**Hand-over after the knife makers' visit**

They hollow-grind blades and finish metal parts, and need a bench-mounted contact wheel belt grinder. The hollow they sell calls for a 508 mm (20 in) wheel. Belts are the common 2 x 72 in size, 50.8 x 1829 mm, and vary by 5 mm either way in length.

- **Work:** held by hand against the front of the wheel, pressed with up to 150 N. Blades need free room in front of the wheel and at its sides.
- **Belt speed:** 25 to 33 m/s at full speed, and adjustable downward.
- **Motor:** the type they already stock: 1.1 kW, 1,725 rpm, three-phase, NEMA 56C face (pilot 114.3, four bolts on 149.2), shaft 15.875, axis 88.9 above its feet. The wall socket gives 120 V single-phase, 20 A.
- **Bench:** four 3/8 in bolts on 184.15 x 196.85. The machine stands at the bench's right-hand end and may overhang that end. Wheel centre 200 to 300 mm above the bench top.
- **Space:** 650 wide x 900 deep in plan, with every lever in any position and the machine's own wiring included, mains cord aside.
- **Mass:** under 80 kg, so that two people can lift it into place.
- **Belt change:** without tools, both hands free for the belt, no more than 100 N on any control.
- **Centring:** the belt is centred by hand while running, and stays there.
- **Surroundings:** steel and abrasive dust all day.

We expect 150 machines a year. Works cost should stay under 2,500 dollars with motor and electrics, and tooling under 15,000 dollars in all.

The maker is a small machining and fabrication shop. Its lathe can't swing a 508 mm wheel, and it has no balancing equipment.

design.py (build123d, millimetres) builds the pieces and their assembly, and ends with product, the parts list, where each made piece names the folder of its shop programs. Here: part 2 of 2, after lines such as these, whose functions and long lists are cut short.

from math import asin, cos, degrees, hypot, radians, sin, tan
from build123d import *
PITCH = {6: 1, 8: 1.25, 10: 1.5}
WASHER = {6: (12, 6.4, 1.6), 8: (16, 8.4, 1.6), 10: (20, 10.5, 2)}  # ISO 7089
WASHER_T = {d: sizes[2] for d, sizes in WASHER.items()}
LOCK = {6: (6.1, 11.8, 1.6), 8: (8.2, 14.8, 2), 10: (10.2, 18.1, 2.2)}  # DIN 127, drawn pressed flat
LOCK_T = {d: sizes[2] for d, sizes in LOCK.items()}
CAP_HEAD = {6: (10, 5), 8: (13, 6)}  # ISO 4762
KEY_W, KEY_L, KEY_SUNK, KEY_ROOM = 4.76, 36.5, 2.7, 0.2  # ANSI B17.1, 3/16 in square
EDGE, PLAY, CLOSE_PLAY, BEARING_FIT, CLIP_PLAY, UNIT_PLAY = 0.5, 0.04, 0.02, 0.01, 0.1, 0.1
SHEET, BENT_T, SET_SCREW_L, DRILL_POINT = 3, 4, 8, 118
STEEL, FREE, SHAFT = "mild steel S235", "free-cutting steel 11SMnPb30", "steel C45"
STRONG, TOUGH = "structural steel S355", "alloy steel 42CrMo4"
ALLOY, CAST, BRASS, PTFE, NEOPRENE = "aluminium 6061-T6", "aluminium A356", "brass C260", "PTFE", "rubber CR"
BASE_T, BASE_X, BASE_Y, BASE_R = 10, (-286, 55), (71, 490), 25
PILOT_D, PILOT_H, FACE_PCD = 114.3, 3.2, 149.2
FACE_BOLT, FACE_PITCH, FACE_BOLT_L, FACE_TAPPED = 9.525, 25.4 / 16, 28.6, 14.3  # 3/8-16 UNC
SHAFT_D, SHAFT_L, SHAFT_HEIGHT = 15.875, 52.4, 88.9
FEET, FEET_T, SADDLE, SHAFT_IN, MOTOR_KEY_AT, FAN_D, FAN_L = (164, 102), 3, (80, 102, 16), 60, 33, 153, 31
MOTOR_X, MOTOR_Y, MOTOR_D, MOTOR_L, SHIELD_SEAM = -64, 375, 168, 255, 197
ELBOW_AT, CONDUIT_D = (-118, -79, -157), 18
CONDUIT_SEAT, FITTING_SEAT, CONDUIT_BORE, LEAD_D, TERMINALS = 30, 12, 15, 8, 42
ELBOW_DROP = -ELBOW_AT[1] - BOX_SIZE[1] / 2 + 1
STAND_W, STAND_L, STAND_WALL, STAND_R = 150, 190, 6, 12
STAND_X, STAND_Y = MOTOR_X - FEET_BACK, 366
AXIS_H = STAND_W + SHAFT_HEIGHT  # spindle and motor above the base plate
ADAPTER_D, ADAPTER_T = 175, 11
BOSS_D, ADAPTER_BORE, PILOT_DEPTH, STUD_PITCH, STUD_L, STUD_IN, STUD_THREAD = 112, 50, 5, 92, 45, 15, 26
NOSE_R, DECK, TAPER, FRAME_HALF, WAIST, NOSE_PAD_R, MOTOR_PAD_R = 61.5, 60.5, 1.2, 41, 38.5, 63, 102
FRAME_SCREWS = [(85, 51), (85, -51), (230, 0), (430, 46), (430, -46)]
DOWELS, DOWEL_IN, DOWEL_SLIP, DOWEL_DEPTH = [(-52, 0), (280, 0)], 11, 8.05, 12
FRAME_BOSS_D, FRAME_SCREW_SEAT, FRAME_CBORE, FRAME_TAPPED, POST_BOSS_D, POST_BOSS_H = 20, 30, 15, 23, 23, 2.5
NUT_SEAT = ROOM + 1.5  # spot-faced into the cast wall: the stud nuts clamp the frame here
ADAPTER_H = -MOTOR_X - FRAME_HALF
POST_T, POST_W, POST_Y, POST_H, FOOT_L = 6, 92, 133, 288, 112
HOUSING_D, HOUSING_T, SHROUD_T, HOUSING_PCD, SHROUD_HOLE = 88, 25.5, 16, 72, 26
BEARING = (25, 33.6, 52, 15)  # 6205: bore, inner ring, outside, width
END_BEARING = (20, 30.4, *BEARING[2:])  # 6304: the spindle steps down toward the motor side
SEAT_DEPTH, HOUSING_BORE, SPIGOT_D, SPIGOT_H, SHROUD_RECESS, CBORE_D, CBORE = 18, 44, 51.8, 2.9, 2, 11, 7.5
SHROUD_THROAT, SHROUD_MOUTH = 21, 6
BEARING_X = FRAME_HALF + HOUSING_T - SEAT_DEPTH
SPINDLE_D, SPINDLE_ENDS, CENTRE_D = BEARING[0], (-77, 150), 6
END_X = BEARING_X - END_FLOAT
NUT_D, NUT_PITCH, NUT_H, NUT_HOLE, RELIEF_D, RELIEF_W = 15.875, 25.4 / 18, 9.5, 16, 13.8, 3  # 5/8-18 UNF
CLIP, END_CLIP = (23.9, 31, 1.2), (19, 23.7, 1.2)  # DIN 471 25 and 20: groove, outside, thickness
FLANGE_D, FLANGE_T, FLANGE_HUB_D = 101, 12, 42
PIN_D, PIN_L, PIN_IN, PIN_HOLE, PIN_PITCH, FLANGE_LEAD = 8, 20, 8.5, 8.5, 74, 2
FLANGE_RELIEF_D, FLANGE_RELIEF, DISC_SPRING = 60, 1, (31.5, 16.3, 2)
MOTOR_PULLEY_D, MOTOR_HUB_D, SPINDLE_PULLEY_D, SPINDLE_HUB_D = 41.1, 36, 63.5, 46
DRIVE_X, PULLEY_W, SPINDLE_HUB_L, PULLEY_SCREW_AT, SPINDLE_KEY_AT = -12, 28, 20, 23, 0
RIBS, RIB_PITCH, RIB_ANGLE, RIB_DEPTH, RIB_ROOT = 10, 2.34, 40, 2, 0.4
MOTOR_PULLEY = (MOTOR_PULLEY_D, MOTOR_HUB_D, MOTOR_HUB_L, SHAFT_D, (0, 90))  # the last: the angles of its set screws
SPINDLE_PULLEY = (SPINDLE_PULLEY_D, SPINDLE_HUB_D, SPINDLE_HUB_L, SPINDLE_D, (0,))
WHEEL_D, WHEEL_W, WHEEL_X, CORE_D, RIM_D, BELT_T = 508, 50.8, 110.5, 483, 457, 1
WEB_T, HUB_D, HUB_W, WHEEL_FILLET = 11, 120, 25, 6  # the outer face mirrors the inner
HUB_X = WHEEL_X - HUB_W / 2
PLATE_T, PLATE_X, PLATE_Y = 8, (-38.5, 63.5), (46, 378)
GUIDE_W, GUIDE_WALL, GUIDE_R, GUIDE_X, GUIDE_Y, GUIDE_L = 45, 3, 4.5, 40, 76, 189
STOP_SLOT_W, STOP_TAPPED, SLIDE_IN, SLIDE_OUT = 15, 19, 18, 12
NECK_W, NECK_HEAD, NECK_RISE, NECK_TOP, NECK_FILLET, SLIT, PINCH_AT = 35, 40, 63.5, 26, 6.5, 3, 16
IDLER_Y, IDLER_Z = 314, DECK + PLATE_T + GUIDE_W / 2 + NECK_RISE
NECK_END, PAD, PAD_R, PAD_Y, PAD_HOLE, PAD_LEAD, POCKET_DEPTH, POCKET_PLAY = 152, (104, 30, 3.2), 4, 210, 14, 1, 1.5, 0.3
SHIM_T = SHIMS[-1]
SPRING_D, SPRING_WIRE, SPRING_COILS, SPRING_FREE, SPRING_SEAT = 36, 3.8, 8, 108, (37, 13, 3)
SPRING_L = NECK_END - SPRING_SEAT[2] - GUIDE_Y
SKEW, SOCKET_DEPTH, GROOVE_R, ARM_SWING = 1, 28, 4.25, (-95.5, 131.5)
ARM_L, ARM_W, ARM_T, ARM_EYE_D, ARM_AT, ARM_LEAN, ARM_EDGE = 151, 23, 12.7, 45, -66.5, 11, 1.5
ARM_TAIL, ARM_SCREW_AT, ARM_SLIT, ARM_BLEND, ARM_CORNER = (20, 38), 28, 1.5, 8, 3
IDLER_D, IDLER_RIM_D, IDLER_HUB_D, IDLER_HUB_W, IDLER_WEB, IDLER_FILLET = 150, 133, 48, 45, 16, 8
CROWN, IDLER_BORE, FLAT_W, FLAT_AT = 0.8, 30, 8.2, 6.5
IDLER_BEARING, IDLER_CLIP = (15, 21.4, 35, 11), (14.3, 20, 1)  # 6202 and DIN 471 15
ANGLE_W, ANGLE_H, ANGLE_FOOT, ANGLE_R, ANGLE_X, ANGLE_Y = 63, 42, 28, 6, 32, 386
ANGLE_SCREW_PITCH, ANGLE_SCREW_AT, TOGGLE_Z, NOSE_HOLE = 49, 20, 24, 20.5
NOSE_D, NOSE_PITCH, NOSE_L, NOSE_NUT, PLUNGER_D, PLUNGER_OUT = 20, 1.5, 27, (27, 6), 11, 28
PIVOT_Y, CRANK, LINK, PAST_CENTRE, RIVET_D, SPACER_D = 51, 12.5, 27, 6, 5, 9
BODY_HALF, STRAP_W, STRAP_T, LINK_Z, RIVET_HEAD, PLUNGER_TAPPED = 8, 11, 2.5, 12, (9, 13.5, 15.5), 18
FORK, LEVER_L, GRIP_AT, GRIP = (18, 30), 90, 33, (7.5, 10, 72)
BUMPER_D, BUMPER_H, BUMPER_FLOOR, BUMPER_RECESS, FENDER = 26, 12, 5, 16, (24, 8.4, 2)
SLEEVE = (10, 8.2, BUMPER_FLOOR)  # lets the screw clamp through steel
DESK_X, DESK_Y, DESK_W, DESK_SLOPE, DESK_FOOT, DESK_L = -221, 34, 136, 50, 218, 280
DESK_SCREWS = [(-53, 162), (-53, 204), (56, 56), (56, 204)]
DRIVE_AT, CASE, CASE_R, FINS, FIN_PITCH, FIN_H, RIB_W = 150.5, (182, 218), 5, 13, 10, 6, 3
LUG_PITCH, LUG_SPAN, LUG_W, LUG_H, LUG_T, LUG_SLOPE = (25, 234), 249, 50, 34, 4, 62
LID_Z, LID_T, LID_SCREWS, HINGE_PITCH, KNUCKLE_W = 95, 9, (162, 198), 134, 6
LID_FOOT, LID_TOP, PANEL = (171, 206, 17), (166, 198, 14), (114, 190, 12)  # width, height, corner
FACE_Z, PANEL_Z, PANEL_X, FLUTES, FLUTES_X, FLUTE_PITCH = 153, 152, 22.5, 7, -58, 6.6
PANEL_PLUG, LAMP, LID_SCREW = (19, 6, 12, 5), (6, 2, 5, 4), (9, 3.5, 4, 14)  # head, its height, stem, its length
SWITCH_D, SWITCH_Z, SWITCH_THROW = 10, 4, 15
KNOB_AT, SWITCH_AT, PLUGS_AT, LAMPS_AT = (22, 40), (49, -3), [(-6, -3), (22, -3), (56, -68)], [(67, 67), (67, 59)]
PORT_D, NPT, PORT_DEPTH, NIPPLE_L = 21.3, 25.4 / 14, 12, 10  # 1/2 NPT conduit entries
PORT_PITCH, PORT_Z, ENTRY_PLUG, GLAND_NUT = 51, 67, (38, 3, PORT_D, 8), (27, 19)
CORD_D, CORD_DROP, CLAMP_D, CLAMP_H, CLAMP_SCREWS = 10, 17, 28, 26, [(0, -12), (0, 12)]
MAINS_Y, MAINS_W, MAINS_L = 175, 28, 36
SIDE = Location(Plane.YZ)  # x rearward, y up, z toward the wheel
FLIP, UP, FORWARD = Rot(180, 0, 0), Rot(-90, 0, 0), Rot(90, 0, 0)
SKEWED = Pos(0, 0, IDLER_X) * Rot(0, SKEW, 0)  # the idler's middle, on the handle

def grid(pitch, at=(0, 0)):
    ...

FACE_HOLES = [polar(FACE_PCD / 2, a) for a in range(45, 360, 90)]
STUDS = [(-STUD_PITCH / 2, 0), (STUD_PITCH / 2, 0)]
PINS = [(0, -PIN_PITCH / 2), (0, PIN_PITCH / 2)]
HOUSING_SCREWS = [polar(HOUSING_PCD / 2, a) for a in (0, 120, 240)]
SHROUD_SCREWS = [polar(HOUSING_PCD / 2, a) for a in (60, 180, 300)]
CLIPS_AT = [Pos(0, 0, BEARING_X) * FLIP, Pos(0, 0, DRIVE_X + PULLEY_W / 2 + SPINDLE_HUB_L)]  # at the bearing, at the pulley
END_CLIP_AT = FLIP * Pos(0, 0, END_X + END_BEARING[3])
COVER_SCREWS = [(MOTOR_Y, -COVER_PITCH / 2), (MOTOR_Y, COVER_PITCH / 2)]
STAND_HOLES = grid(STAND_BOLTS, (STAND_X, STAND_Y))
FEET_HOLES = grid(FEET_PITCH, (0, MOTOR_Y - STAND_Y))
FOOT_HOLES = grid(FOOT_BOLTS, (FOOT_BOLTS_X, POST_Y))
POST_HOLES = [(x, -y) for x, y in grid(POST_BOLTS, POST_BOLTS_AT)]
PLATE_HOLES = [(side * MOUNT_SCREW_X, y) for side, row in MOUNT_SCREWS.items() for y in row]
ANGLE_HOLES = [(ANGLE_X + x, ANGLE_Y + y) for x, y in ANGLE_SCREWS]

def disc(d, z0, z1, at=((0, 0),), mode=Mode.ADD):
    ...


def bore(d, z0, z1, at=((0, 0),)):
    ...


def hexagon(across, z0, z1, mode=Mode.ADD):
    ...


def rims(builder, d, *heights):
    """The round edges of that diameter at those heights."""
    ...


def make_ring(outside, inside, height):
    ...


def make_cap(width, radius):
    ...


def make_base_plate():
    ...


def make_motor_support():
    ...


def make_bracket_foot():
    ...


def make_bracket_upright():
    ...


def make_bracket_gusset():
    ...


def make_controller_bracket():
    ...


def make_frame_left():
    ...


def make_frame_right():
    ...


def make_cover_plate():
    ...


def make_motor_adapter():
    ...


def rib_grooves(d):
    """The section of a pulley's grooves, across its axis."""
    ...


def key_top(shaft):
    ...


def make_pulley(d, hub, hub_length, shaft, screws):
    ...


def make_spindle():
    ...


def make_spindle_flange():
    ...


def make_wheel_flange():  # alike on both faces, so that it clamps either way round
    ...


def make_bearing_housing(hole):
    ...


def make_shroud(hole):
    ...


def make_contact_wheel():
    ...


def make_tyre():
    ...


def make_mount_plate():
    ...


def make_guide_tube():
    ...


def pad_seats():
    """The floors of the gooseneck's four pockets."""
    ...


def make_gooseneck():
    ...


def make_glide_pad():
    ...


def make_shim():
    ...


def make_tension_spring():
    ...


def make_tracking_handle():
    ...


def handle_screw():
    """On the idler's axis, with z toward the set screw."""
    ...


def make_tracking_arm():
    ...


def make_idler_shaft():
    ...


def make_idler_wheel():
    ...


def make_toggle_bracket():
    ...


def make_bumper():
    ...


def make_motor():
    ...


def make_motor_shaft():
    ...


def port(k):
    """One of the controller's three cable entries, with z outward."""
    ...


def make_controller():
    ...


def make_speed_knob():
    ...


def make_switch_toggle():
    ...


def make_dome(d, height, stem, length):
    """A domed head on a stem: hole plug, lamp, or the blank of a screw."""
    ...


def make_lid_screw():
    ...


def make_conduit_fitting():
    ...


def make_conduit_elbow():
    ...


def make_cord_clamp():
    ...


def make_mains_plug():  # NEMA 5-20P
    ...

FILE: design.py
def make_toggle_body():
    stop = SPACER_D / 2 + CRANK * sin(radians(PAST_CENTRE))
    with BuildPart() as body:
        disc(NOSE_D, 0, NOSE_L, [FORWARD])
        add(UP * make_nut(PLUNGER_D, *NOSE_NUT))
        with Locations((-12, 5, -BODY_HALF)):
            Box(12 - stop, PIVOT_Y + CRANK - 4, 2 * BODY_HALF, align=Align.MIN)
        disc(14, -BODY_HALF, BODY_HALF, [(0, PIVOT_Y)])
        bore(RIVET_D + UNIT_PLAY, -BODY_HALF, BODY_HALF, [(0, PIVOT_Y)])
        bore(PLUNGER_D + UNIT_PLAY, -NOSE_NUT[1], NOSE_L, [FORWARD])
    return body.part


def make_toggle_plunger():
    pin = PIVOT_Y + CRANK - LINK
    with BuildPart() as plunger:
        disc(PLUNGER_D, -pin - 5, PLUNGER_OUT, [FORWARD])
        bore(8, PLUNGER_OUT - PLUNGER_TAPPED, PLUNGER_OUT, [FORWARD])
        with Locations(Pos(0, pin), Pos(0, pin) * FLIP):
            disc(RIVET_D, 0, RIVET_HEAD[1])
            disc(*RIVET_HEAD)
    return plunger.part


def make_toggle_lever():
    (knee, join), inner, outer = FORK, BODY_HALF + UNIT_PLAY, BODY_HALF + UNIT_PLAY + STRAP_T
    with BuildPart() as lever:
        with BuildSketch(Plane.XZ.offset(-CRANK)):
            Polygon((0, inner), (0, outer), (-knee - 1, outer), (-join - 1, STRAP_T), (-LEVER_L, STRAP_T),
                    (-LEVER_L, 0), (-join, 0), (-knee, inner), align=None)
        extrude(amount=STRAP_W / 2, both=True)
        with BuildSketch(Pos(0, CRANK / 2, inner)):
            SlotCenterToCenter(CRANK, STRAP_W, rotation=90)
        extrude(amount=STRAP_T)
        disc(RIVET_D, 0, outer)
        for d, z0, z1 in ((SPACER_D, 0, inner), (RIVET_D, 0, RIVET_HEAD[1]), RIVET_HEAD):
            disc(d, z0, z1, [(0, CRANK)])
        mirror(about=Plane.XY)
    return lever.part


def make_toggle_link():
    with BuildPart() as link:
        with BuildSketch(Pos(0, -LINK / 2)):
            SlotCenterToCenter(LINK, 2 * RIVET_D, rotation=90)
        extrude(amount=STRAP_T / 2, both=True)
        bore(RIVET_D + UNIT_PLAY, -STRAP_T, STRAP_T, [(0, 0), (0, -LINK)])
    return link.part


def make_toggle_grip():
    with BuildPart() as grip:
        with Locations(Pos(-GRIP_AT, CRANK) * Rot(0, -90, 0)):
            Cone(*GRIP, align=None)
        fillet(grip.edges().filter_by(GeomType.CIRCLE).sort_by(Axis.X)[0], 7)
        add(make_toggle_lever(), mode=Mode.SUBTRACT)
    return grip.part


def make_belt(section, large, small, centres):
    """The section, drawn on the large wheel, swept round two wheels on the x axis."""
    wrap = 90 - degrees(asin((large - small) / 2 / centres))
    with BuildPart() as belt:
        with BuildLine():
            first = CenterArc((0, 0), large / 2, wrap, 360 - 2 * wrap)
            second = CenterArc((centres, 0), small / 2, -wrap, 2 * wrap)
            Line(first @ 1, second @ 0)
            Line(second @ 1, first @ 0)
        sweep(Rot(0, 0, wrap) * Plane.XZ.location * section)
    return belt.part


def make_drive_belt():
    with BuildSketch() as section:
        add(rib_grooves(SPINDLE_PULLEY_D))
        with Locations((SPINDLE_PULLEY_D / 2 + 1, 0)):
            Rectangle(2, RIBS * RIB_PITCH)
    return make_belt(section.sketch, SPINDLE_PULLEY_D, MOTOR_PULLEY_D, MOTOR_Y)


def make_abrasive_belt():
    with BuildSketch() as section:
        with Locations(((WHEEL_D + BELT_T) / 2, 0)):
            Rectangle(BELT_T, WHEEL_W)
    return make_belt(section.sketch, WHEEL_D, IDLER_D, hypot(IDLER_Y, IDLER_Z))


# Standard parts

def make_cap_screw(d, length):
    head, key = CAP_HEAD[d]
    with BuildPart() as screw:
        disc(d, -length, 0)
        disc(head, 0, d)
        chamfer(rims(screw, head, d) + rims(screw, d, -length), EDGE)
        hexagon(key, d / 2, d, Mode.SUBTRACT)
    return screw.part


def make_button_screw(d, length):
    with BuildPart() as screw:
        add(make_dome(1.75 * d, 0.6 * d, d, length))
        hexagon(d / 2 + 1, d / 5, d, Mode.SUBTRACT)
    return screw.part


def make_countersunk_screw(d, length):
    with BuildPart() as screw:
        disc(d, -length, 0)
        Cone(d / 2, 1.12 * d, 0.62 * d, align=(Align.CENTER, Align.CENTER, Align.MAX))
        hexagon(d / 2 + 1, -d / 2, 0, Mode.SUBTRACT)
    return screw.part


def make_set_screw(d, length):
    with BuildPart() as screw:
        disc(d, -length, 0)
        chamfer(rims(screw, d, -length), EDGE)
        hexagon(d / 2, -0.4 * length, 0, Mode.SUBTRACT)
    return screw.part


def make_nut(d, across, height, collar=0):
    with BuildPart() as nut:
        disc(1.16 * across, 0, height)
        chamfer(nut.edges().filter_by(GeomType.CIRCLE), 0.07 * across)
        hexagon(across, 0, height, Mode.INTERSECT)
        if collar:
            disc(0.9 * across, height, height + collar)
        bore(d, 0, height + collar)
    return nut.part


def make_hex_bolt(d, length, across=13, head=5.3):
    with BuildPart() as bolt:
        add(make_nut(d, across, head))
        disc(d, -length, head)
    return bolt.part


def make_key():
    with BuildPart() as key:
        with BuildSketch():
            SlotOverall(KEY_L, KEY_W, rotation=90)
        extrude(amount=KEY_W)
    return key.part


def make_pin():
    with BuildPart() as pin:
        disc(PIN_D + 0.015, 0, PIN_L)  # m6
    return pin.part


def make_stud():
    with BuildPart() as stud:
        disc(10, -STUD_L, 0)
        chamfer(stud.edges().filter_by(GeomType.CIRCLE), EDGE)
    return stud.part


def make_circlip(groove, outside, thickness):
    with BuildPart() as clip:
        add(make_ring(outside, groove, thickness))
        Box(outside, 3, 4 * thickness, align=(Align.MIN, Align.CENTER, Align.CENTER), mode=Mode.SUBTRACT)
    return clip.part


def copies(piece, place, points, z=0):
    return [place * Pos(x, y, z) * piece for x, y in points]


def point(place, x=0, y=0, z=0):
    return list((place * Pos(x, y, z)).position)


def way(place, x=0, y=0, z=0):
    return list((place * Pos(x, y, z)).position - place.position)


def named(piece, first, last):
    return [f"{piece}-{k}" for k in range(first, last + 1)]

def put(names, *moves):
    """A step of the assembly; its moves lead from the place outward."""
    step = {"put": [names] if isinstance(names, str) else names}
    return step | {"path": moves} if moves else step


def made(folder, material, finish, **more):
    return {"folder": folder, "material": material, "finish": finish} | more


def bought(name, finish="zinc steel", **more):
    return {"bought": name, "finish": finish} | more

def thread(male, d, pitch, place, z0, z1):
    return {"male": male, "d": d, "pitch": pitch, "from": point(place, z=z0), "to": point(place, z=z1)}


def cable(d, finish, *stations):
    """A cable through points, and through places along their z axes."""
    route = [point(s) if isinstance(s, Location) else s for s in stations]
    ways = [way(s, z=1) if isinstance(s, Location) else (Vector(route[k + 1]) - Vector(route[k - 1])).normalized()
            for k, s in enumerate(stations)]
    return {"d": d, "finish": finish, "through": [["frame", p, w] for p, w in zip(route, ways)]}


if __name__ == "__main__":
    centre = Pos(0, 0, WHEEL_D / 2 + BELT_T)  # z = 0 lies under the belt, which hangs below the base, beside the bench
    base = centre * Pos(0, 0, -AXIS_H)
    right = centre * SIDE
    left = right * FLIP
    motor = right * Pos(MOTOR_Y, 0, MOTOR_X)
    stand = base * Pos(STAND_X, STAND_Y, STAND_W / 2)
    post = base * Pos(-WAIST - POST_T, POST_Y, POST_T)
    small_pulley = right * Pos(MOTOR_Y, 0, DRIVE_X) * FLIP
    large_pulley = right * Pos(0, 0, DRIVE_X)
    top = centre * Rot(TAPER, 0, 0) * Pos(0, 0, DECK)
    guide = top * Pos(GUIDE_X, 0, PLATE_T + GUIDE_W / 2)
    neck = guide * Pos(0, IDLER_Y, NECK_RISE) * SIDE
    pinch = neck * Pos(0, PINCH_AT) * SIDE
    arm = neck * Pos(0, 0, ARM_AT) * Rot(0, 0, -ARM_LEAN)
    idler = neck * SKEWED
    toggle = top * Pos(GUIDE_X, ANGLE_Y, PLATE_T + TOGGLE_Z)
    lever = toggle * Pos(0, PIVOT_Y)
    tip = toggle * FORWARD * Pos(0, 0, PLUNGER_OUT)
    desk = base * Pos(DESK_X, DESK_Y)
    drive = desk * Rot(DESK_SLOPE, 0, 0) * Pos(0, DRIVE_AT)
    panel = drive * Pos(0, 0, PANEL_Z)
    elbow = motor * Pos(ELBOW_AT) * FLIP
    plug = desk * Pos(0, MAINS_Y, BENT_T + MAINS_W / 2) * SIDE
    washer6, washer8, washer10 = (make_ring(*WASHER[d]) for d in (6, 8, 10))
    pin, key, set_screw = make_pin(), make_key(), make_set_screw(8, SET_SCREW_L)
    lock6, lock8, lock10 = (make_circlip(*LOCK[d]) for d in (6, 8, 10))
    base_bolt, button_screw, lock_nut = make_hex_bolt(8, 18), make_button_screw(6, 12), make_nut(8, 13, 6.8, 2.4)
    nut_x = HUB_X + HUB_W + FLANGE_T - FLANGE_RELIEF

    assembly = Compound(children=[
        base * Pos(0, 0, -BASE_T) * make_base_plate(),  # Base plate-1
        stand * make_motor_support(),  # Motor support-1
        stand * Pos(0, -STAND_L / 2) * FORWARD * make_cap(STAND_W, STAND_R),  # Support cap-1
        base * Pos(-WAIST, POST_Y) * make_bracket_foot(),  # Bracket foot-1
        post * SIDE * make_bracket_upright(),  # Bracket upright-1
        post * Pos(0, POST_T / 2) * FORWARD * make_bracket_gusset(),  # Bracket gusset-1
        desk * make_controller_bracket(),  # Controller bracket-1
        left * make_frame_left(),  # Frame left-1
        right * make_frame_right(),  # Frame right-1
        *copies(pin, right, DOWELS, -DOWEL_IN),  # Frame dowel
        right * Pos(MOTOR_Y, 0, FRAME_HALF) * make_cover_plate(),  # Cover plate-1
        motor * make_motor(),  # Motor-1
        motor * make_motor_shaft(),  # Motor shaft-1
        motor * make_motor_adapter(),  # Motor adapter-1
        small_pulley * make_pulley(*MOTOR_PULLEY),  # Motor pulley-1
        large_pulley * make_pulley(*SPINDLE_PULLEY),  # Spindle pulley-1
        large_pulley * make_drive_belt(),  # Drive belt-1
        motor * Pos(SHAFT_D / 2 - KEY_SUNK, 0, MOTOR_KEY_AT) * SIDE * key,  # Key-1
        right * Pos(SPINDLE_D / 2 - KEY_SUNK, 0, SPINDLE_KEY_AT) * SIDE * key,  # Key-2
        small_pulley * Pos(key_top(SHAFT_D) + SET_SCREW_L, 0, PULLEY_SCREW_AT) * SIDE * set_screw,  # Set screw-1
        large_pulley * Pos(key_top(SPINDLE_D) + SET_SCREW_L, 0, PULLEY_SCREW_AT) * SIDE * set_screw,  # Set screw-2
        right * make_spindle(),  # Spindle-1
        left * Pos(0, 0, -HUB_X) * make_spindle_flange(),  # Spindle flange-1
        *copies(pin, right, PINS, HUB_X - PIN_IN),  # Drive pin
        *[right * place * make_circlip(*CLIP) for place in CLIPS_AT],  # Spindle circlip
        right * END_CLIP_AT * make_circlip(*END_CLIP),  # End circlip-1
        right * Pos(0, 0, FRAME_HALF) * make_bearing_housing(HOUSING_BORE),  # Bearing housing-1
        right * Pos(0, 0, BEARING_X) * make_ring(BEARING[2], BEARING[1], BEARING[3]),  # Spindle bearing outer-1
        right * Pos(0, 0, BEARING_X) * make_ring(BEARING[1], BEARING[0], BEARING[3]),  # Spindle bearing inner-1
        left * Pos(0, 0, FRAME_HALF) * make_bearing_housing(END_BEARING[2]),  # End bearing housing-1
        left * Pos(0, 0, END_X) * make_ring(END_BEARING[2], END_BEARING[1], END_BEARING[3]),  # End bearing outer-1
        left * Pos(0, 0, END_X) * make_ring(END_BEARING[1], END_BEARING[0], END_BEARING[3]),  # End bearing inner-1
        left * Pos(0, 0, FRAME_HALF + HOUSING_T) * make_shroud(SHROUD_THROAT),  # Motor side shroud-1
        right * Pos(0, 0, FRAME_HALF + HOUSING_T) * make_shroud(HOUSING_BORE),  # Wheel side shroud-1
        right * Pos(0, 0, WHEEL_X) * make_contact_wheel(),  # Contact wheel-1
        right * Pos(0, 0, WHEEL_X - WHEEL_W / 2) * make_tyre(),  # Tyre-1
        right * Pos(0, 0, HUB_X + HUB_W) * make_wheel_flange(),  # Wheel flange-1
        right * Pos(0, 0, nut_x) * make_ring(*DISC_SPRING),  # Wheel washer-1
        right * Pos(0, 0, nut_x + DISC_SPRING[2]) * make_nut(NUT_D, 23.8, NUT_H),  # Wheel nut-1
        right * Pos(0, 0, WHEEL_X) * Rot(0, 0, TAPER + degrees(asin(IDLER_Z / hypot(IDLER_Y, IDLER_Z)))) * make_abrasive_belt(),  # Abrasive belt-1
        top * make_mount_plate(),  # Mount plate-1
        guide * Pos(0, GUIDE_Y + GUIDE_L / 2) * make_guide_tube(),  # Guide tube-1
        guide * Pos(0, GUIDE_Y) * FORWARD * make_cap(GUIDE_W, GUIDE_R),  # Guide cap-1
        guide * Pos(0, GUIDE_Y) * UP * make_tension_spring(),  # Tension spring-1
        guide * Pos(0, NECK_END) * FORWARD * make_ring(*SPRING_SEAT),  # Seat washer-1
        neck * make_gooseneck(),  # Gooseneck-1
        *[neck * seat * make_shim() for seat in pad_seats()],  # Shim
        *[neck * seat * Pos(0, 0, SHIM_T) * make_glide_pad() for seat in pad_seats()],  # Glide pad
        neck * pad_seats()[0] * make_cap_screw(8, 16),  # Stop screw-1
        neck * make_tracking_handle(),  # Tracking handle-1
        neck * handle_screw() * Pos(0, 0, FLAT_AT + SET_SCREW_L) * set_screw,  # Set screw-3
        small_pulley * Rot(0, 0, 90) * Pos(SHAFT_D / 2 + SET_SCREW_L, 0, PULLEY_SCREW_AT) * SIDE * set_screw,  # Set screw-4
        arm * make_tracking_arm(),  # Tracking arm-1
        arm * Pos(ARM_TAIL[0] / 2, -ARM_SCREW_AT) * SIDE * make_cap_screw(6, 20),  # Arm screw-1
        pinch * Pos(0, 0, NECK_HEAD / 2) * make_cap_screw(8, 55),  # Pinch bolt-1
        pinch * FLIP * Pos(0, 0, NECK_HEAD / 2) * washer8,  # Pinch washer-1
        pinch * FLIP * Pos(0, 0, NECK_HEAD / 2 + WASHER_T[8]) * lock_nut,  # Pinch nut-1
        idler * make_idler_shaft(),  # Idler shaft-1
        idler * make_idler_wheel(),  # Idler wheel-1
        *[side * Pos(0, 0, -IDLER_HUB_W / 2) * make_ring(IDLER_BEARING[2], IDLER_BEARING[1], IDLER_BEARING[3]) for side in (idler, idler * FLIP)],  # Idler bearing outer
        *[side * Pos(0, 0, -IDLER_HUB_W / 2) * make_ring(IDLER_BEARING[1], IDLER_BEARING[0], IDLER_BEARING[3]) for side in (idler, idler * FLIP)],  # Idler bearing inner
        *[side * Pos(0, 0, IDLER_HUB_W / 2) * make_circlip(*IDLER_CLIP) for side in (idler * FLIP, idler)],  # Idler circlip
        top * Pos(ANGLE_X, ANGLE_Y, PLATE_T) * make_toggle_bracket(),  # Toggle bracket-1
        toggle * make_toggle_body(),  # Toggle body-1
        toggle * FORWARD * Pos(0, 0, BENT_T) * make_nut(NOSE_D, *NOSE_NUT),  # Toggle nut-1
        toggle * make_toggle_plunger(),  # Toggle plunger-1
        lever * make_toggle_lever(),  # Toggle lever-1
        lever * make_toggle_grip(),  # Toggle grip-1
        *[lever * Pos(0, CRANK, z) * make_toggle_link() for z in (-LINK_Z, LINK_Z)],  # Toggle link
        tip * make_ring(*FENDER),  # Fender washer-1
        tip * Pos(0, 0, FENDER[2]) * make_bumper(),  # Bumper-1
        tip * Pos(0, 0, FENDER[2]) * make_ring(*SLEEVE),  # Bumper sleeve-1
        tip * Pos(0, 0, FENDER[2] + BUMPER_FLOOR) * make_button_screw(8, 20),  # Bumper screw-1
        drive * make_controller(),  # Controller-1
        panel * Pos(KNOB_AT) * make_speed_knob(),  # Speed knob-1
        panel * Pos(*SWITCH_AT, SWITCH_Z) * make_switch_toggle(),  # Start switch-1
        *copies(make_dome(*PANEL_PLUG), panel, PLUGS_AT),  # Panel plug
        *copies(make_dome(*LAMP), panel, LAMPS_AT),  # Lamp
        *copies(make_lid_screw(), drive, grid(LID_SCREWS), LID_Z + LID_T),  # Lid screw
        drive * port(0) * make_dome(*ENTRY_PLUG),  # Entry plug-1
        drive * port(1) * make_conduit_fitting(),  # Conduit fitting-1
        drive * port(-1) * make_cord_clamp(),  # Cord clamp-1
        elbow * make_conduit_elbow(),  # Conduit elbow-1
        plug * make_mains_plug(),  # Mains plug-1
        *copies(washer8, base, STAND_HOLES, STAND_WALL),  # Base washer
        *copies(washer8, base, FOOT_HOLES, POST_T),  # Base washer
        *copies(lock8, base, STAND_HOLES, STAND_WALL + WASHER_T[8]),  # Lock washer
        *copies(lock8, base, FOOT_HOLES, POST_T + WASHER_T[8]),  # Lock washer
        *copies(base_bolt, base, STAND_HOLES, STAND_WALL + WASHER_T[8] + LOCK_T[8]),  # Base bolt
        *copies(base_bolt, base, FOOT_HOLES, POST_T + WASHER_T[8] + LOCK_T[8]),  # Base bolt
        *copies(washer8, stand * Rot(0, 180, 0), FEET_HOLES, STAND_WALL - STAND_W / 2),  # Motor washer
        *copies(make_hex_bolt(8, 25), stand * Rot(0, 180, 0), FEET_HOLES, STAND_WALL - STAND_W / 2 + WASHER_T[8]),  # Motor bolt
        *copies(washer8, stand, FEET_HOLES, STAND_W / 2 + FEET_T),  # Motor washer
        *copies(lock_nut, stand, FEET_HOLES, STAND_W / 2 + FEET_T + WASHER_T[8]),  # Motor nut
        *copies(washer10, motor, FACE_HOLES, ADAPTER_T),  # Face washer
        *copies(lock10, motor, FACE_HOLES, ADAPTER_T + WASHER_T[10]),  # Face lock washer
        *copies(make_hex_bolt(FACE_BOLT, FACE_BOLT_L, 14.3, 6), motor, FACE_HOLES, ADAPTER_T + WASHER_T[10] + LOCK_T[10]),  # Face bolt
        *copies(make_stud(), motor, STUDS, ADAPTER_H - STUD_IN + STUD_L),  # Stud
        *copies(washer10, motor, STUDS, -MOTOR_X - NUT_SEAT),  # Stud washer
        *copies(make_nut(10, 16, 8.4, 3), motor, STUDS, -MOTOR_X - NUT_SEAT + WASHER_T[10]),  # Stud nut
        *copies(washer8, left, POST_HOLES, WAIST + POST_T),  # Bracket washer
        *copies(lock8, left, POST_HOLES, WAIST + POST_T + WASHER_T[8]),  # Lock washer
        *copies(make_hex_bolt(8, 22), left, POST_HOLES, WAIST + POST_T + WASHER_T[8] + LOCK_T[8]),  # Bracket bolt
        *copies(make_cap_screw(8, 50), right, FRAME_SCREWS, FRAME_SCREW_SEAT),  # Frame screw
        *[screw for side in (left, right) for screw in copies(make_cap_screw(6, 30), side, HOUSING_SCREWS, FRAME_HALF + HOUSING_T - CBORE)],  # Housing screw
        *[screw for side in (left, right) for screw in copies(make_cap_screw(6, 45), side, SHROUD_SCREWS, FRAME_HALF + HOUSING_T + SHROUD_T - CBORE)],  # Shroud screw
        *copies(make_countersunk_screw(8, 20), top, PLATE_HOLES, PLATE_T),  # Mount screw
        *copies(lock6, top, ANGLE_HOLES, PLATE_T + BENT_T),  # Small lock washer
        *copies(button_screw, top, ANGLE_HOLES, PLATE_T + BENT_T + LOCK_T[6]),  # Button screw
        *copies(lock6, desk, DESK_SCREWS, BENT_T),  # Small lock washer
        *copies(button_screw, desk, DESK_SCREWS, BENT_T + LOCK_T[6]),  # Button screw
        *copies(lock6, right, COVER_SCREWS, FRAME_HALF + SHEET),  # Small lock washer
        *copies(make_button_screw(6, 16), right, COVER_SCREWS, FRAME_HALF + SHEET + LOCK_T[6]),  # Cover screw
        *copies(washer6, drive, grid(LUG_PITCH), LUG_T),  # Small washer
        *copies(make_cap_screw(6, 20), drive, grid(LUG_PITCH), LUG_T + WASHER_T[6]),  # Controller screw
        *copies(make_nut(6, 10, 5.2, 1.8), drive * FLIP, grid(LUG_PITCH), BENT_T),  # Controller nut
    ])

    X, Y, Z = Vector(1, 0, 0), Vector(0, 1, 0), Vector(0, 0, 1)
    rear, above, axle, outward = (Vector(v) for v in (way(top, y=1), way(top, z=1), way(idler, z=1), way(drive, z=1)))
    GREEN, BLACK, BRIGHT = "#5f9b87 paint", "blackened steel", "aluminium"
    MOTOR = "induction motor NEMA 56C, fan cooled, three-phase 230 V 1100 W 1725 rpm"
    CONTROLLER = "variable frequency drive 120 V in, three-phase 230 V 1100 W out, IP65, with switch and overload trip"

    TOGGLE = "push-pull toggle clamp, M20x1.5 nose, 25 stroke, 1300 N"
    HAND = 200  # newtons

    conduit = [elbow * Pos(0, 0, CONDUIT_SEAT), [-297, 250, 172], [-372, 178, 140], [-398, 100, 95], [-376, 25, 52], [-311, -22, 24],
               [-222, -23, 32], point(drive * port(1), -4, 0, 40), drive * port(1) * Pos(0, 0, FITTING_SEAT) * FLIP]
    hank = [[DESK_X - 6 + 48 * sin(radians(a)), 122 + a / 32, 54 - 28 * cos(radians(a))] for a in range(0, 1440, 90)]

    product = {
        "name": "Contact wheel belt grinder",
        "yearly": 150,
        "pieces": {
            "Base plate": made("base_plate", STEEL, GREEN),
            "Motor support": made("motor_support", STEEL, GREEN),
            "Support cap": made("support_cap", STEEL, GREEN),
            "Bracket foot": made("bracket_foot", STEEL, GREEN),
            "Bracket upright": made("bracket_upright", STEEL, GREEN),
            "Bracket gusset": made("bracket_gusset", STEEL, GREEN),
            "Controller bracket": made("controller_bracket", STRONG, GREEN),
            "Frame left": made("frame_left", CAST, GREEN),
            "Frame right": made("frame_right", CAST, GREEN),
            "Cover plate": made("cover_plate", STEEL, GREEN),
            "Motor adapter": made("motor_adapter", CAST, BRIGHT),
            "Motor pulley": made("motor_pulley", FREE, BLACK),
            "Spindle pulley": made("spindle_pulley", FREE, BLACK),
            "Spindle": made("spindle", SHAFT, "steel"),
            "Spindle flange": made("spindle_flange", TOUGH, BLACK),
            "Bearing housing": made("bearing_housing", FREE, BLACK),
            "End bearing housing": made("end_bearing_housing", FREE, BLACK),
            "Motor side shroud": made("motor_side_shroud", FREE, BLACK),
            "Wheel side shroud": made("wheel_side_shroud", FREE, BLACK),
            "Contact wheel": made("contact_wheel", ALLOY, BRIGHT),  # milled in place of turned: it is larger than the lathe's swing
            "Tyre": made("tyre", NEOPRENE, "dark grey rubber"),
            "Wheel flange": made("wheel_flange", FREE, BLACK),
            "Mount plate": made("mount_plate", STEEL, GREEN),
            "Guide tube": made("guide_tube", STEEL, GREEN),
            "Guide cap": made("guide_cap", STEEL, GREEN),
            "Tension spring": made("tension_spring", "spring steel", BLACK),
            "Gooseneck": made("gooseneck", ALLOY, BRIGHT),
            "Glide pad": made("glide_pad", PTFE, "white plastic"),
            "Shim": made("shim", BRASS, "brass"),
            "Tracking handle": made("tracking_handle", FREE, BLACK),
            "Tracking arm": made("tracking_arm", ALLOY, BRIGHT),
            "Idler shaft": made("idler_shaft", SHAFT, "steel"),
            "Idler wheel": made("idler_wheel", ALLOY, BRIGHT),
            "Toggle bracket": made("toggle_bracket", STRONG, GREEN),
            "Bumper": made("bumper", "rubber NR", "black rubber"),
            "Motor": bought(MOTOR, GREEN, material="steel", grams=16000,
                            threads=[*[thread(False, FACE_BOLT, FACE_PITCH, Pos(at), 0, -FACE_TAPPED) for at in FACE_HOLES],
                                     thread(False, PORT_D, NPT, Pos(ELBOW_AT) * UP, ELBOW_DROP, TERMINALS)]),
            "Motor shaft": bought(MOTOR, "steel", material="steel"),
            "Drive belt": bought("ribbed belt 10 PJ 914", "black rubber", material="rubber"),
            "Abrasive belt": bought("abrasive belt 2 x 72 in, 120 grit", "#e27c48 paint", material="fabric"),
            # each bearing is two rings, with balls and seals counted to the outer one
            **{f"Spindle bearing {ring}": bought("sealed ball bearing 6205-2RS", "steel", material="steel") for ring in ("outer", "inner")},
            **{f"End bearing {ring}": bought("sealed ball bearing 6304-2RS", "steel", material="steel") for ring in ("outer", "inner")},
            **{f"Idler bearing {ring}": bought("sealed ball bearing 6202-2RS C3", "steel", material="steel") for ring in ("outer", "inner")},
            **{f"Toggle {part}": bought(TOGGLE, material="steel") for part in ("lever", "link")},
            "Toggle body": bought(TOGGLE, material="steel", threads=[thread(True, NOSE_D, NOSE_PITCH, FORWARD, 0, NOSE_L)]),
            "Toggle nut": bought(TOGGLE, material="steel", threads=[thread(False, NOSE_D, NOSE_PITCH, Pos(), 0, NOSE_NUT[1])]),
            "Toggle plunger": bought(TOGGLE, material="steel", threads=[thread(False, 8, PITCH[8], FORWARD, PLUNGER_OUT, PLUNGER_OUT - PLUNGER_TAPPED)]),
            "Toggle grip": bought(TOGGLE, "#e8402c plastic", material="PVC"),
            "Controller": bought(CONTROLLER, "#2f2826 paint", material="aluminium", grams=4600,
                                 threads=[thread(False, PORT_D, NPT, port(k), 0, -PORT_DEPTH) for k in (-1, 1)]),
            "Speed knob": bought(CONTROLLER, "black plastic", material="ABS"),
            "Lamp": bought(CONTROLLER, "#2c4634 plastic", material="PC"),
            "Lid screw": bought(CONTROLLER, material="steel"),
            **dict.fromkeys(("Start switch", "Panel plug", "Entry plug"), bought(CONTROLLER, "#4a4a4e plastic", material="PA6")),
            "Conduit fitting": bought("gland for 3/8 in liquid-tight conduit, 1/2 NPT", material="zinc",
                                      threads=[thread(True, PORT_D, NPT, Pos(), 0, -NIPPLE_L)]),
            "Conduit elbow": bought("gland for 3/8 in liquid-tight conduit, 1/2 NPT, 90 degrees", material="zinc", grams=120,
                                    threads=[thread(True, PORT_D, NPT, FORWARD, ELBOW_DROP, ELBOW_DROP + NIPPLE_L)]),
            "Cord clamp": bought("cord clamp connector with sealing bush, 1/2 NPT, 90 degrees", material="zinc", grams=60,
                                 threads=[thread(True, PORT_D, NPT, Pos(), 0, -NIPPLE_L)]),
            "Mains plug": bought("mains plug NEMA 5-20P 125 V 20 A on a three-core cord", "black plastic", material="PVC"),
            "Key": bought("parallel key 3/16 x 1-7/16 in", "steel", material="steel"),
            **dict.fromkeys(("Drive pin", "Frame dowel"), bought("ISO2338 8x20", "steel")),
            "Spindle circlip": bought("circlip DIN 471 25", BLACK, material="spring steel", flexible=True),
            "End circlip": bought("circlip DIN 471 20", BLACK, material="spring steel", flexible=True),
            "Idler circlip": bought("circlip DIN 471 15", BLACK, material="spring steel", flexible=True),
            "Wheel washer": bought("conical lock washer 5/8 in", material="steel"),  # drawn pressed flat
            "Wheel nut": bought("jam nut 5/8-18 UNF", material="steel", threads=[thread(False, NUT_D, NUT_PITCH, Pos(), 0, NUT_H)]),
            "Face bolt": bought("hexagon bolt 3/8-16 x 1-1/8 in", material="steel", threads=[thread(True, FACE_BOLT, FACE_PITCH, Pos(), 0, -FACE_BOLT_L)]),
            "Seat washer": bought("large washer ISO 7093 M12", material="steel"),
            "Fender washer": bought("large washer ISO 7093 M8", material="steel"),
            "Bumper sleeve": bought("steel spacer 10 x 8.2 x 5", material="steel"),
            **{name: bought(f"split lock washer DIN 127 M{d}", material="steel")
               for name, d in (("Small lock washer", 6), ("Lock washer", 8), ("Face lock washer", 10))},
            **{f"{use} washer": bought("ISO7089 M8") for use in ("Base", "Motor", "Bracket", "Pinch")},
            **{f"{use} washer": bought("ISO7089 M10") for use in ("Face", "Stud")},
            **{f"{use} nut": bought("ISO7040 M8") for use in ("Motor", "Pinch")},
            # studs and screws that have no lock washer or lock nut are set in thread locker
            "Button screw": bought("ISO7380 M6x12", BLACK),
            "Cover screw": bought("ISO7380 M6x16", BLACK),
            "Small washer": bought("ISO7089 M6"),
            "Base bolt": bought("ISO4017 M8x18"),  # the lengths 18 and 22 are sold as DIN 933
            "Bracket bolt": bought("ISO4017 M8x22"),
            "Motor bolt": bought("ISO4017 M8x25"),
            "Stud": bought("double-ended stud BS 4439 M10x30", material="steel", threads=[
                thread(True, 10, PITCH[10], Pos(), *span) for span in ((0, -STUD_THREAD), (STUD_IN - STUD_L, -STUD_L))]),
            "Stud nut": bought("ISO7040 M10"),
            "Controller nut": bought("ISO7040 M6"),
            "Controller screw": bought("ISO4762 M6x20", BLACK),
            "Arm screw": bought("ISO4762 M6x20", BLACK),
            "Housing screw": bought("ISO4762 M6x30", BLACK),
            "Shroud screw": bought("ISO4762 M6x45", BLACK),
            "Frame screw": bought("ISO4762 M8x50", BLACK),
            "Pinch bolt": bought("ISO4762 M8x55", BLACK),
            "Mount screw": bought("ISO10642 M8x20", BLACK),
            "Bumper screw": bought("ISO7380 M8x20", BLACK),
            "Set screw": bought("ISO4026 M8x8", BLACK),
            "Stop screw": bought("ISO4762 M8x16", BLACK),  # seated on the gooseneck, its head runs in the tube's slot
        },
        "bodies": {
            "frame": ["Base plate-1"],
            "rotor": ["Motor shaft-1", "Key-1", "Motor pulley-1", "Set screw-1", "Set screw-4"],
            "spindle": ["Spindle-1", "Spindle flange-1", *named("Drive pin", 1, 2), "Spindle bearing inner-1", "End bearing inner-1",
                        *named("Spindle circlip", 1, 2), "End circlip-1", "Key-2", "Spindle pulley-1", "Set screw-2",
                        "Contact wheel-1", "Tyre-1", "Wheel flange-1", "Wheel washer-1", "Wheel nut-1"],
            "gooseneck": ["Gooseneck-1", *named("Shim", 1, 4), *named("Glide pad", 1, 4), "Seat washer-1", "Stop screw-1",
                          "Pinch bolt-1", "Pinch washer-1", "Pinch nut-1"],
            "handle": ["Tracking handle-1", "Tracking arm-1", "Arm screw-1", "Set screw-3", "Idler shaft-1",
                       *named("Idler bearing inner", 1, 2), *named("Idler circlip", 1, 2)],
            "idler": ["Idler wheel-1", *named("Idler bearing outer", 1, 2)],
            "lever": ["Toggle lever-1", "Toggle grip-1"],
            "links": named("Toggle link", 1, 2),
            "plunger": ["Toggle plunger-1", "Fender washer-1", "Bumper-1", "Bumper sleeve-1", "Bumper screw-1"],
            "knob": ["Speed knob-1"],
            "switch": ["Start switch-1"],
        },
        "joins": [
            # MIG fillet welds
            ["Support cap-1", "Motor support-1", "weld"],
            ["Bracket upright-1", "Bracket foot-1", "weld"],
            ["Bracket gusset-1", "Bracket foot-1", "weld"],
            ["Bracket gusset-1", "Bracket upright-1", "weld"],
            ["Guide cap-1", "Guide tube-1", "weld"],
            ["Guide tube-1", "Mount plate-1", "weld"],  # stitches at both ends, which leave the bore straight
            ["Tyre-1", "Contact wheel-1", "overmould"],
            ["Tracking arm-1", "Tracking handle-1", "clamp"],
            ["Mains plug-1", "Controller bracket-1", "rests"],  # stowed; in use it is in a socket with a 20 A breaker
            ["Spindle flange-1", "Spindle-1", "press"],
            *[[f"{bearing} bearing inner-1", "Spindle-1", "press"] for bearing in ("Spindle", "End")],
            # pins and dowels are only a drive fit, H7/m6; the wheel and the right half shut them in
            *[[f"{piece}-{k}", seat, "press"] for k in (1, 2) for piece, seat in (
                ("Drive pin", "Spindle flange-1"), ("Frame dowel", "Frame left-1"), ("Idler bearing outer", "Idler wheel-1"))],
        ],
        "joints": [
            # the frame also slides on its slots to set the drive belt; bolts and studs clamp it, and it is no joint here
            {"name": "motor", "type": "hinge", "on": "frame", "moves": "rotor", "at": point(motor), "axis": X},
            {"name": "wheel", "type": "hinge", "on": "frame", "moves": "spindle", "at": point(right), "axis": X},
            # 0 is where a belt of nominal length stops it; with a longer one or none it runs on, 10 at most, to the bumper
            {"name": "tension", "type": "slide", "on": "frame", "moves": "gooseneck", "at": point(guide, y=PAD_Y), "axis": rear, "range": [-SLIDE_IN, 0]},
            {"name": "tracking", "type": "hinge", "on": "gooseneck", "moves": "handle", "at": point(neck), "axis": X, "range": ARM_SWING,
             "holds_by": ["Gooseneck-1", "Tracking handle-1"]},
            {"name": "idler", "type": "hinge", "on": "handle", "moves": "idler", "at": point(idler), "axis": axle},
            {"name": "belt change", "type": "hinge", "on": "frame", "moves": "lever", "at": point(lever), "axis": -above,
             "range": [-PAST_CENTRE, 180 + PAST_CENTRE]},
            {"name": "links", "type": "hinge", "on": "lever", "moves": "links", "at": point(lever, y=CRANK), "axis": above},
            {"name": "plunger", "type": "slide", "on": "frame", "moves": "plunger", "at": point(toggle), "axis": -rear, "range": [0, 2 * CRANK]},
            # the knob stays by its own friction, the switch springs back to the middle, the hinged lid is screwed shut
            {"name": "speed", "type": "hinge", "on": "frame", "moves": "knob", "at": point(panel, *KNOB_AT), "axis": -outward, "range": [-10, 290]},
            {"name": "start", "type": "hinge", "on": "frame", "moves": "switch", "at": point(panel, *SWITCH_AT, SWITCH_Z), "axis": -X,
             "range": [-SWITCH_THROW, SWITCH_THROW]},
        ],
        "stops": [
            {"joint": "tension", "at": -SLIDE_IN, "between": ["Stop screw-1", "Guide tube-1"]},
            {"joint": "tension", "at": 0, "between": ["Idler wheel-1", "Abrasive belt-1"]},
            *[{"joint": "tracking", "at": at, "between": ["Tracking arm-1", met]} for at, met in zip(ARM_SWING, ("Toggle grip-1", "Mount plate-1"))],
            *[{"joint": "belt change", "at": at, "between": ["Toggle lever-1", "Toggle body-1"]} for at in (-PAST_CENTRE, 180 + PAST_CENTRE)],
        ],
        "loops": [{"between": ["links", "plunger"], "at": point(lever, y=CRANK - LINK), "axis": above}],
        "couples": [
            {"follows": "wheel", "drive": "motor", "between": ["Spindle pulley-1", "Motor pulley-1"], "belt": "Drive belt-1"},
            {"follows": "idler", "drive": "wheel", "between": ["Idler wheel-1", "Tyre-1"], "belt": "Abrasive belt-1"},
        ],
        "followers": [{"joint": "tension", "between": ["Gooseneck-1", "Bumper-1"], "toward": 1}],
        "springs": [{"copy": "Tension spring-1", "from": ["frame", point(guide, y=GUIDE_Y)], "to": ["gooseneck", point(guide, y=GUIDE_Y + SPRING_L)]}],
        "cables": [
            cable(CONDUIT_D, "#c9c7c8 plastic", *conduit),
            # three phases and the motor's earth inside the conduit: four wires as one
            cable(LEAD_D, "black rubber", *[elbow * UP * Pos(0, 0, -z) for z in (TERMINALS, LEAD_D)], elbow * Pos(0, 0, LEAD_D),
                  *conduit, drive * port(1) * FLIP * Pos(0, 0, PORT_DEPTH)),
            # live, neutral and earth: they run on to terminals inside the controller
            cable(CORD_D, "black rubber", *[drive * port(-1) * Pos(0, 0, z) for z in (-PORT_DEPTH, CORD_DROP - CORD_D)],
                  *[drive * port(-1) * Pos(-x, 0, CORD_DROP) * Rot(0, -90, 0) for x in (CORD_D, CLAMP_D)],
                  point(drive, -90, -118, 35), point(drive, -82, -112, 2), [-272, 100, 28], *hank, [-240, 185, 27], plug * FLIP),
        ],
        "order": [
            put("Base plate-1"),
            {"group": "motor support", "steps": [put("Motor support-1"), put("Support cap-1", -20 * Y)]},
            put("@motor support", 20 * Z),
            *[put(named(piece, 1, 4), 20 * Z, 200 * Y) for piece in ("Base washer", "Lock washer", "Base bolt")],
            {"group": "bracket", "steps": [put("Bracket foot-1"), put("Bracket upright-1", 20 * Z), put("Bracket gusset-1", -120 * X)]},
            put("@bracket", 200 * Z),
            *[put(named(piece, 5, 8), 320 * Z) for piece in ("Base washer", "Lock washer", "Base bolt")],
            {"group": "motor", "steps": [
                put(["Motor-1", "Motor shaft-1"]), put("Conduit elbow-1", -40 * Z), put("Key-1", 100 * Y), put("Motor adapter-1", 60 * X),
                *[put(named(f"Face {piece}", 1, 4), 80 * X) for piece in ("washer", "lock washer", "bolt")],
                put("Motor pulley-1", 60 * X), put("Set screw-1", 100 * Y), put("Set screw-4", -100 * Z), put(named("Stud", 1, 2), 60 * X)]},
            put("@motor", 200 * Z),
            put(named("Motor washer", 5, 6), -32 * Y), put(named("Motor nut", 1, 2), -32 * Y),
            put(named("Motor washer", 7, 8), 32 * Y), put(named("Motor nut", 3, 4), 32 * Y),
            put(named("Motor washer", 1, 4), -30 * Z, 200 * Y), put(named("Motor bolt", 1, 4), -30 * Z, 200 * Y),
            {"group": "left half", "steps": [
                put("Frame left-1"), put(named("Frame dowel", 1, 2), 30 * X), put("End bearing housing-1", -30 * X), put(named("Housing screw", 1, 3), -50 * X)]},
            put("@left half", 150 * X),
            put(named("Bracket washer", 1, 4), -50 * X), put(named("Lock washer", 9, 12), -50 * X), put(named("Bracket bolt", 1, 4), -50 * X),
            put(named("Stud washer", 1, 2), 100 * X), put(named("Stud nut", 1, 2), 100 * X),
            # each bearing is pressed on by its inner ring, up to a shoulder; the outer rings slide into their housings
            {"group": "spindle", "steps": [
                put("Spindle-1"), put("Spindle flange-1", 90 * X), put(named("Drive pin", 1, 2), 70 * X), put("Wheel side shroud-1", -170 * X),
                put(["Spindle bearing outer-1", "Spindle bearing inner-1"], -150 * X),
                put("Spindle circlip-1", -140 * X), put("Spindle circlip-2", -110 * X), put("Key-2", 60 * Y)]},
            {"group": "right half", "steps": [
                put("Frame right-1"), put("Bearing housing-1", 30 * X), put(named("Housing screw", 4, 6), 50 * X),
                put("@spindle", 170 * X), put(named("Shroud screw", 4, 6), 130 * X),
                put("Spindle pulley-1", -110 * X), put("Set screw-2", 25 * Y, -110 * X),
                put(["End bearing outer-1", "End bearing inner-1"], -40 * X), put("End circlip-1", -30 * X)]},
            # the endless belt hangs slack on the motor's pulley, and the spindle passes through it; it is drawn taut throughout
            put("Drive belt-1", 100 * X), put("@right half", 150 * X), put(named("Frame screw", 1, 5), 180 * X),
            put("Motor side shroud-1", -30 * X), put(named("Shroud screw", 1, 3), -60 * X),
            put("Cover plate-1", 120 * X), put(named("Small lock washer", 7, 8), 120 * X), put(named("Cover screw", 1, 2), 130 * X),
            {"group": "mount", "steps": [put("Guide tube-1"), put("Guide cap-1", -20 * rear), put("Mount plate-1", -20 * above)]},
            put("@mount", 60 * above), put(named("Mount screw", 1, 5), 80 * above),
            put("Tension spring-1", 420 * rear), put("Seat washer-1", 350 * rear),
            # a dab of grease keeps shims and pads in their pockets until the tube shuts them in
            {"group": "slider", "steps": [put("Gooseneck-1"), *[put(f"{piece}-{k}", way(neck * seat, z=100))
                                                               for k, seat in enumerate(pad_seats(), 1) for piece in ("Shim", "Glide pad")]]},
            put("@slider", 350 * rear), put("Stop screw-1", 120 * X),
            put("Tracking handle-1", -130 * X), put("Pinch bolt-1", 70 * rear), put("Pinch washer-1", -30 * rear), put("Pinch nut-1", -30 * rear),
            put("Tracking arm-1", -40 * X), put("Arm screw-1", way(arm, 40)),
            {"group": "idler", "steps": [
                put("Idler wheel-1"), put(["Idler bearing outer-1", "Idler bearing inner-1"], -20 * axle),
                put(["Idler bearing outer-2", "Idler bearing inner-2"], 20 * axle), put("Idler shaft-1", 100 * axle),
                put("Idler circlip-1", -50 * axle), put("Idler circlip-2", 20 * axle)]},
            put("@idler", 110 * axle), put("Set screw-3", way(neck * handle_screw(), z=80)),
            {"group": "toggle", "steps": [
                put([f"Toggle {part}-1" for part in ("body", "plunger", "lever", "grip")] + named("Toggle link", 1, 2)),
                *[put(f"{piece}-1", -50 * rear) for piece in ("Toggle bracket", "Toggle nut", "Fender washer", "Bumper", "Bumper sleeve", "Bumper screw")]]},
            put("@toggle", 160 * rear), put(named("Small lock washer", 1, 2), 200 * above), put(named("Button screw", 1, 2), 200 * above),
            put("Controller bracket-1", 2 * Z, -220 * Y),
            put(named("Small lock washer", 3, 6), 20 * Z, -150 * X), put(named("Button screw", 3, 6), 20 * Z, -150 * X),
            {"group": "controller", "steps": [
                put(["Controller-1", "Speed knob-1", "Start switch-1", "Entry plug-1", *named("Panel plug", 1, 3), *named("Lamp", 1, 2), *named("Lid screw", 1, 4)]),
                put(["Conduit fitting-1", "Cord clamp-1"], way(drive, y=-40))]},
            put("@controller", 250 * outward),
            put(named("Small washer", 1, 4), 36 * outward, -150 * X), put(named("Controller screw", 1, 4), 36 * outward, -150 * X),
            put(named("Controller nut", 1, 4), -12 * outward, -150 * X), put("Mains plug-1", 10 * Z, -200 * X),
            # the tyre is pressed and vulcanised onto the wheel, which is then trued and balanced
            {"group": "wheel", "steps": [put("Contact wheel-1"), put("Tyre-1") | {"in_place": "poured"}]},
            # the abrasive belt goes on slack while the lever is thrown; it is drawn taut throughout
            *[put(piece, 70 * X) for piece in ("@wheel", "Wheel flange-1", "Wheel washer-1", "Wheel nut-1", "Abrasive belt-1")],
        ],
        "show": [
            {"move": {"belt change": 180 + PAST_CENTRE}, "seconds": 1},
            {"move": {"belt change": 0}, "seconds": 0.8},
            {"move": {"start": SWITCH_THROW}, "seconds": 0.2},
            {"move": {"start": 0, "speed": 150, "motor": 360}, "seconds": 0.8},
            {"move": {"motor": 1440, "tracking": 25}, "seconds": 1.6, "steady": True},
            {"move": {"motor": 2520, "tracking": 0}, "seconds": 1.6, "steady": True},
        ],
        "stands": False,
        "mounted": ["Base plate-1"],  # at a bench's edge; the bench and its four 3/8 in bolts are the user's
        "spec": {
            "volts": 120, "watts": 1100,  # at the motor's shaft; the mains gives about 1450
            "mates": [["Motor adapter-1", f"PCD {FACE_PCD}"]],
            "loads": [{"joint": "wheel", "newton_metres": 9.6},
                      {"on": "Tyre-1", "newtons": 150, "way": Y, "at": point(centre, WHEEL_X, -WHEEL_D / 2)},
                      {"on": "Controller-1", "newtons": HAND, "way": -outward, "at": point(panel, y=LID_TOP[1] / 2)},
                      {"joint": "belt change", "newtons": HAND}, {"joint": "tracking", "newtons": HAND}],
            "work": [{"drive": "belt change", "by": "hand", "out": "tension", "travel": 14}],
        },
    }
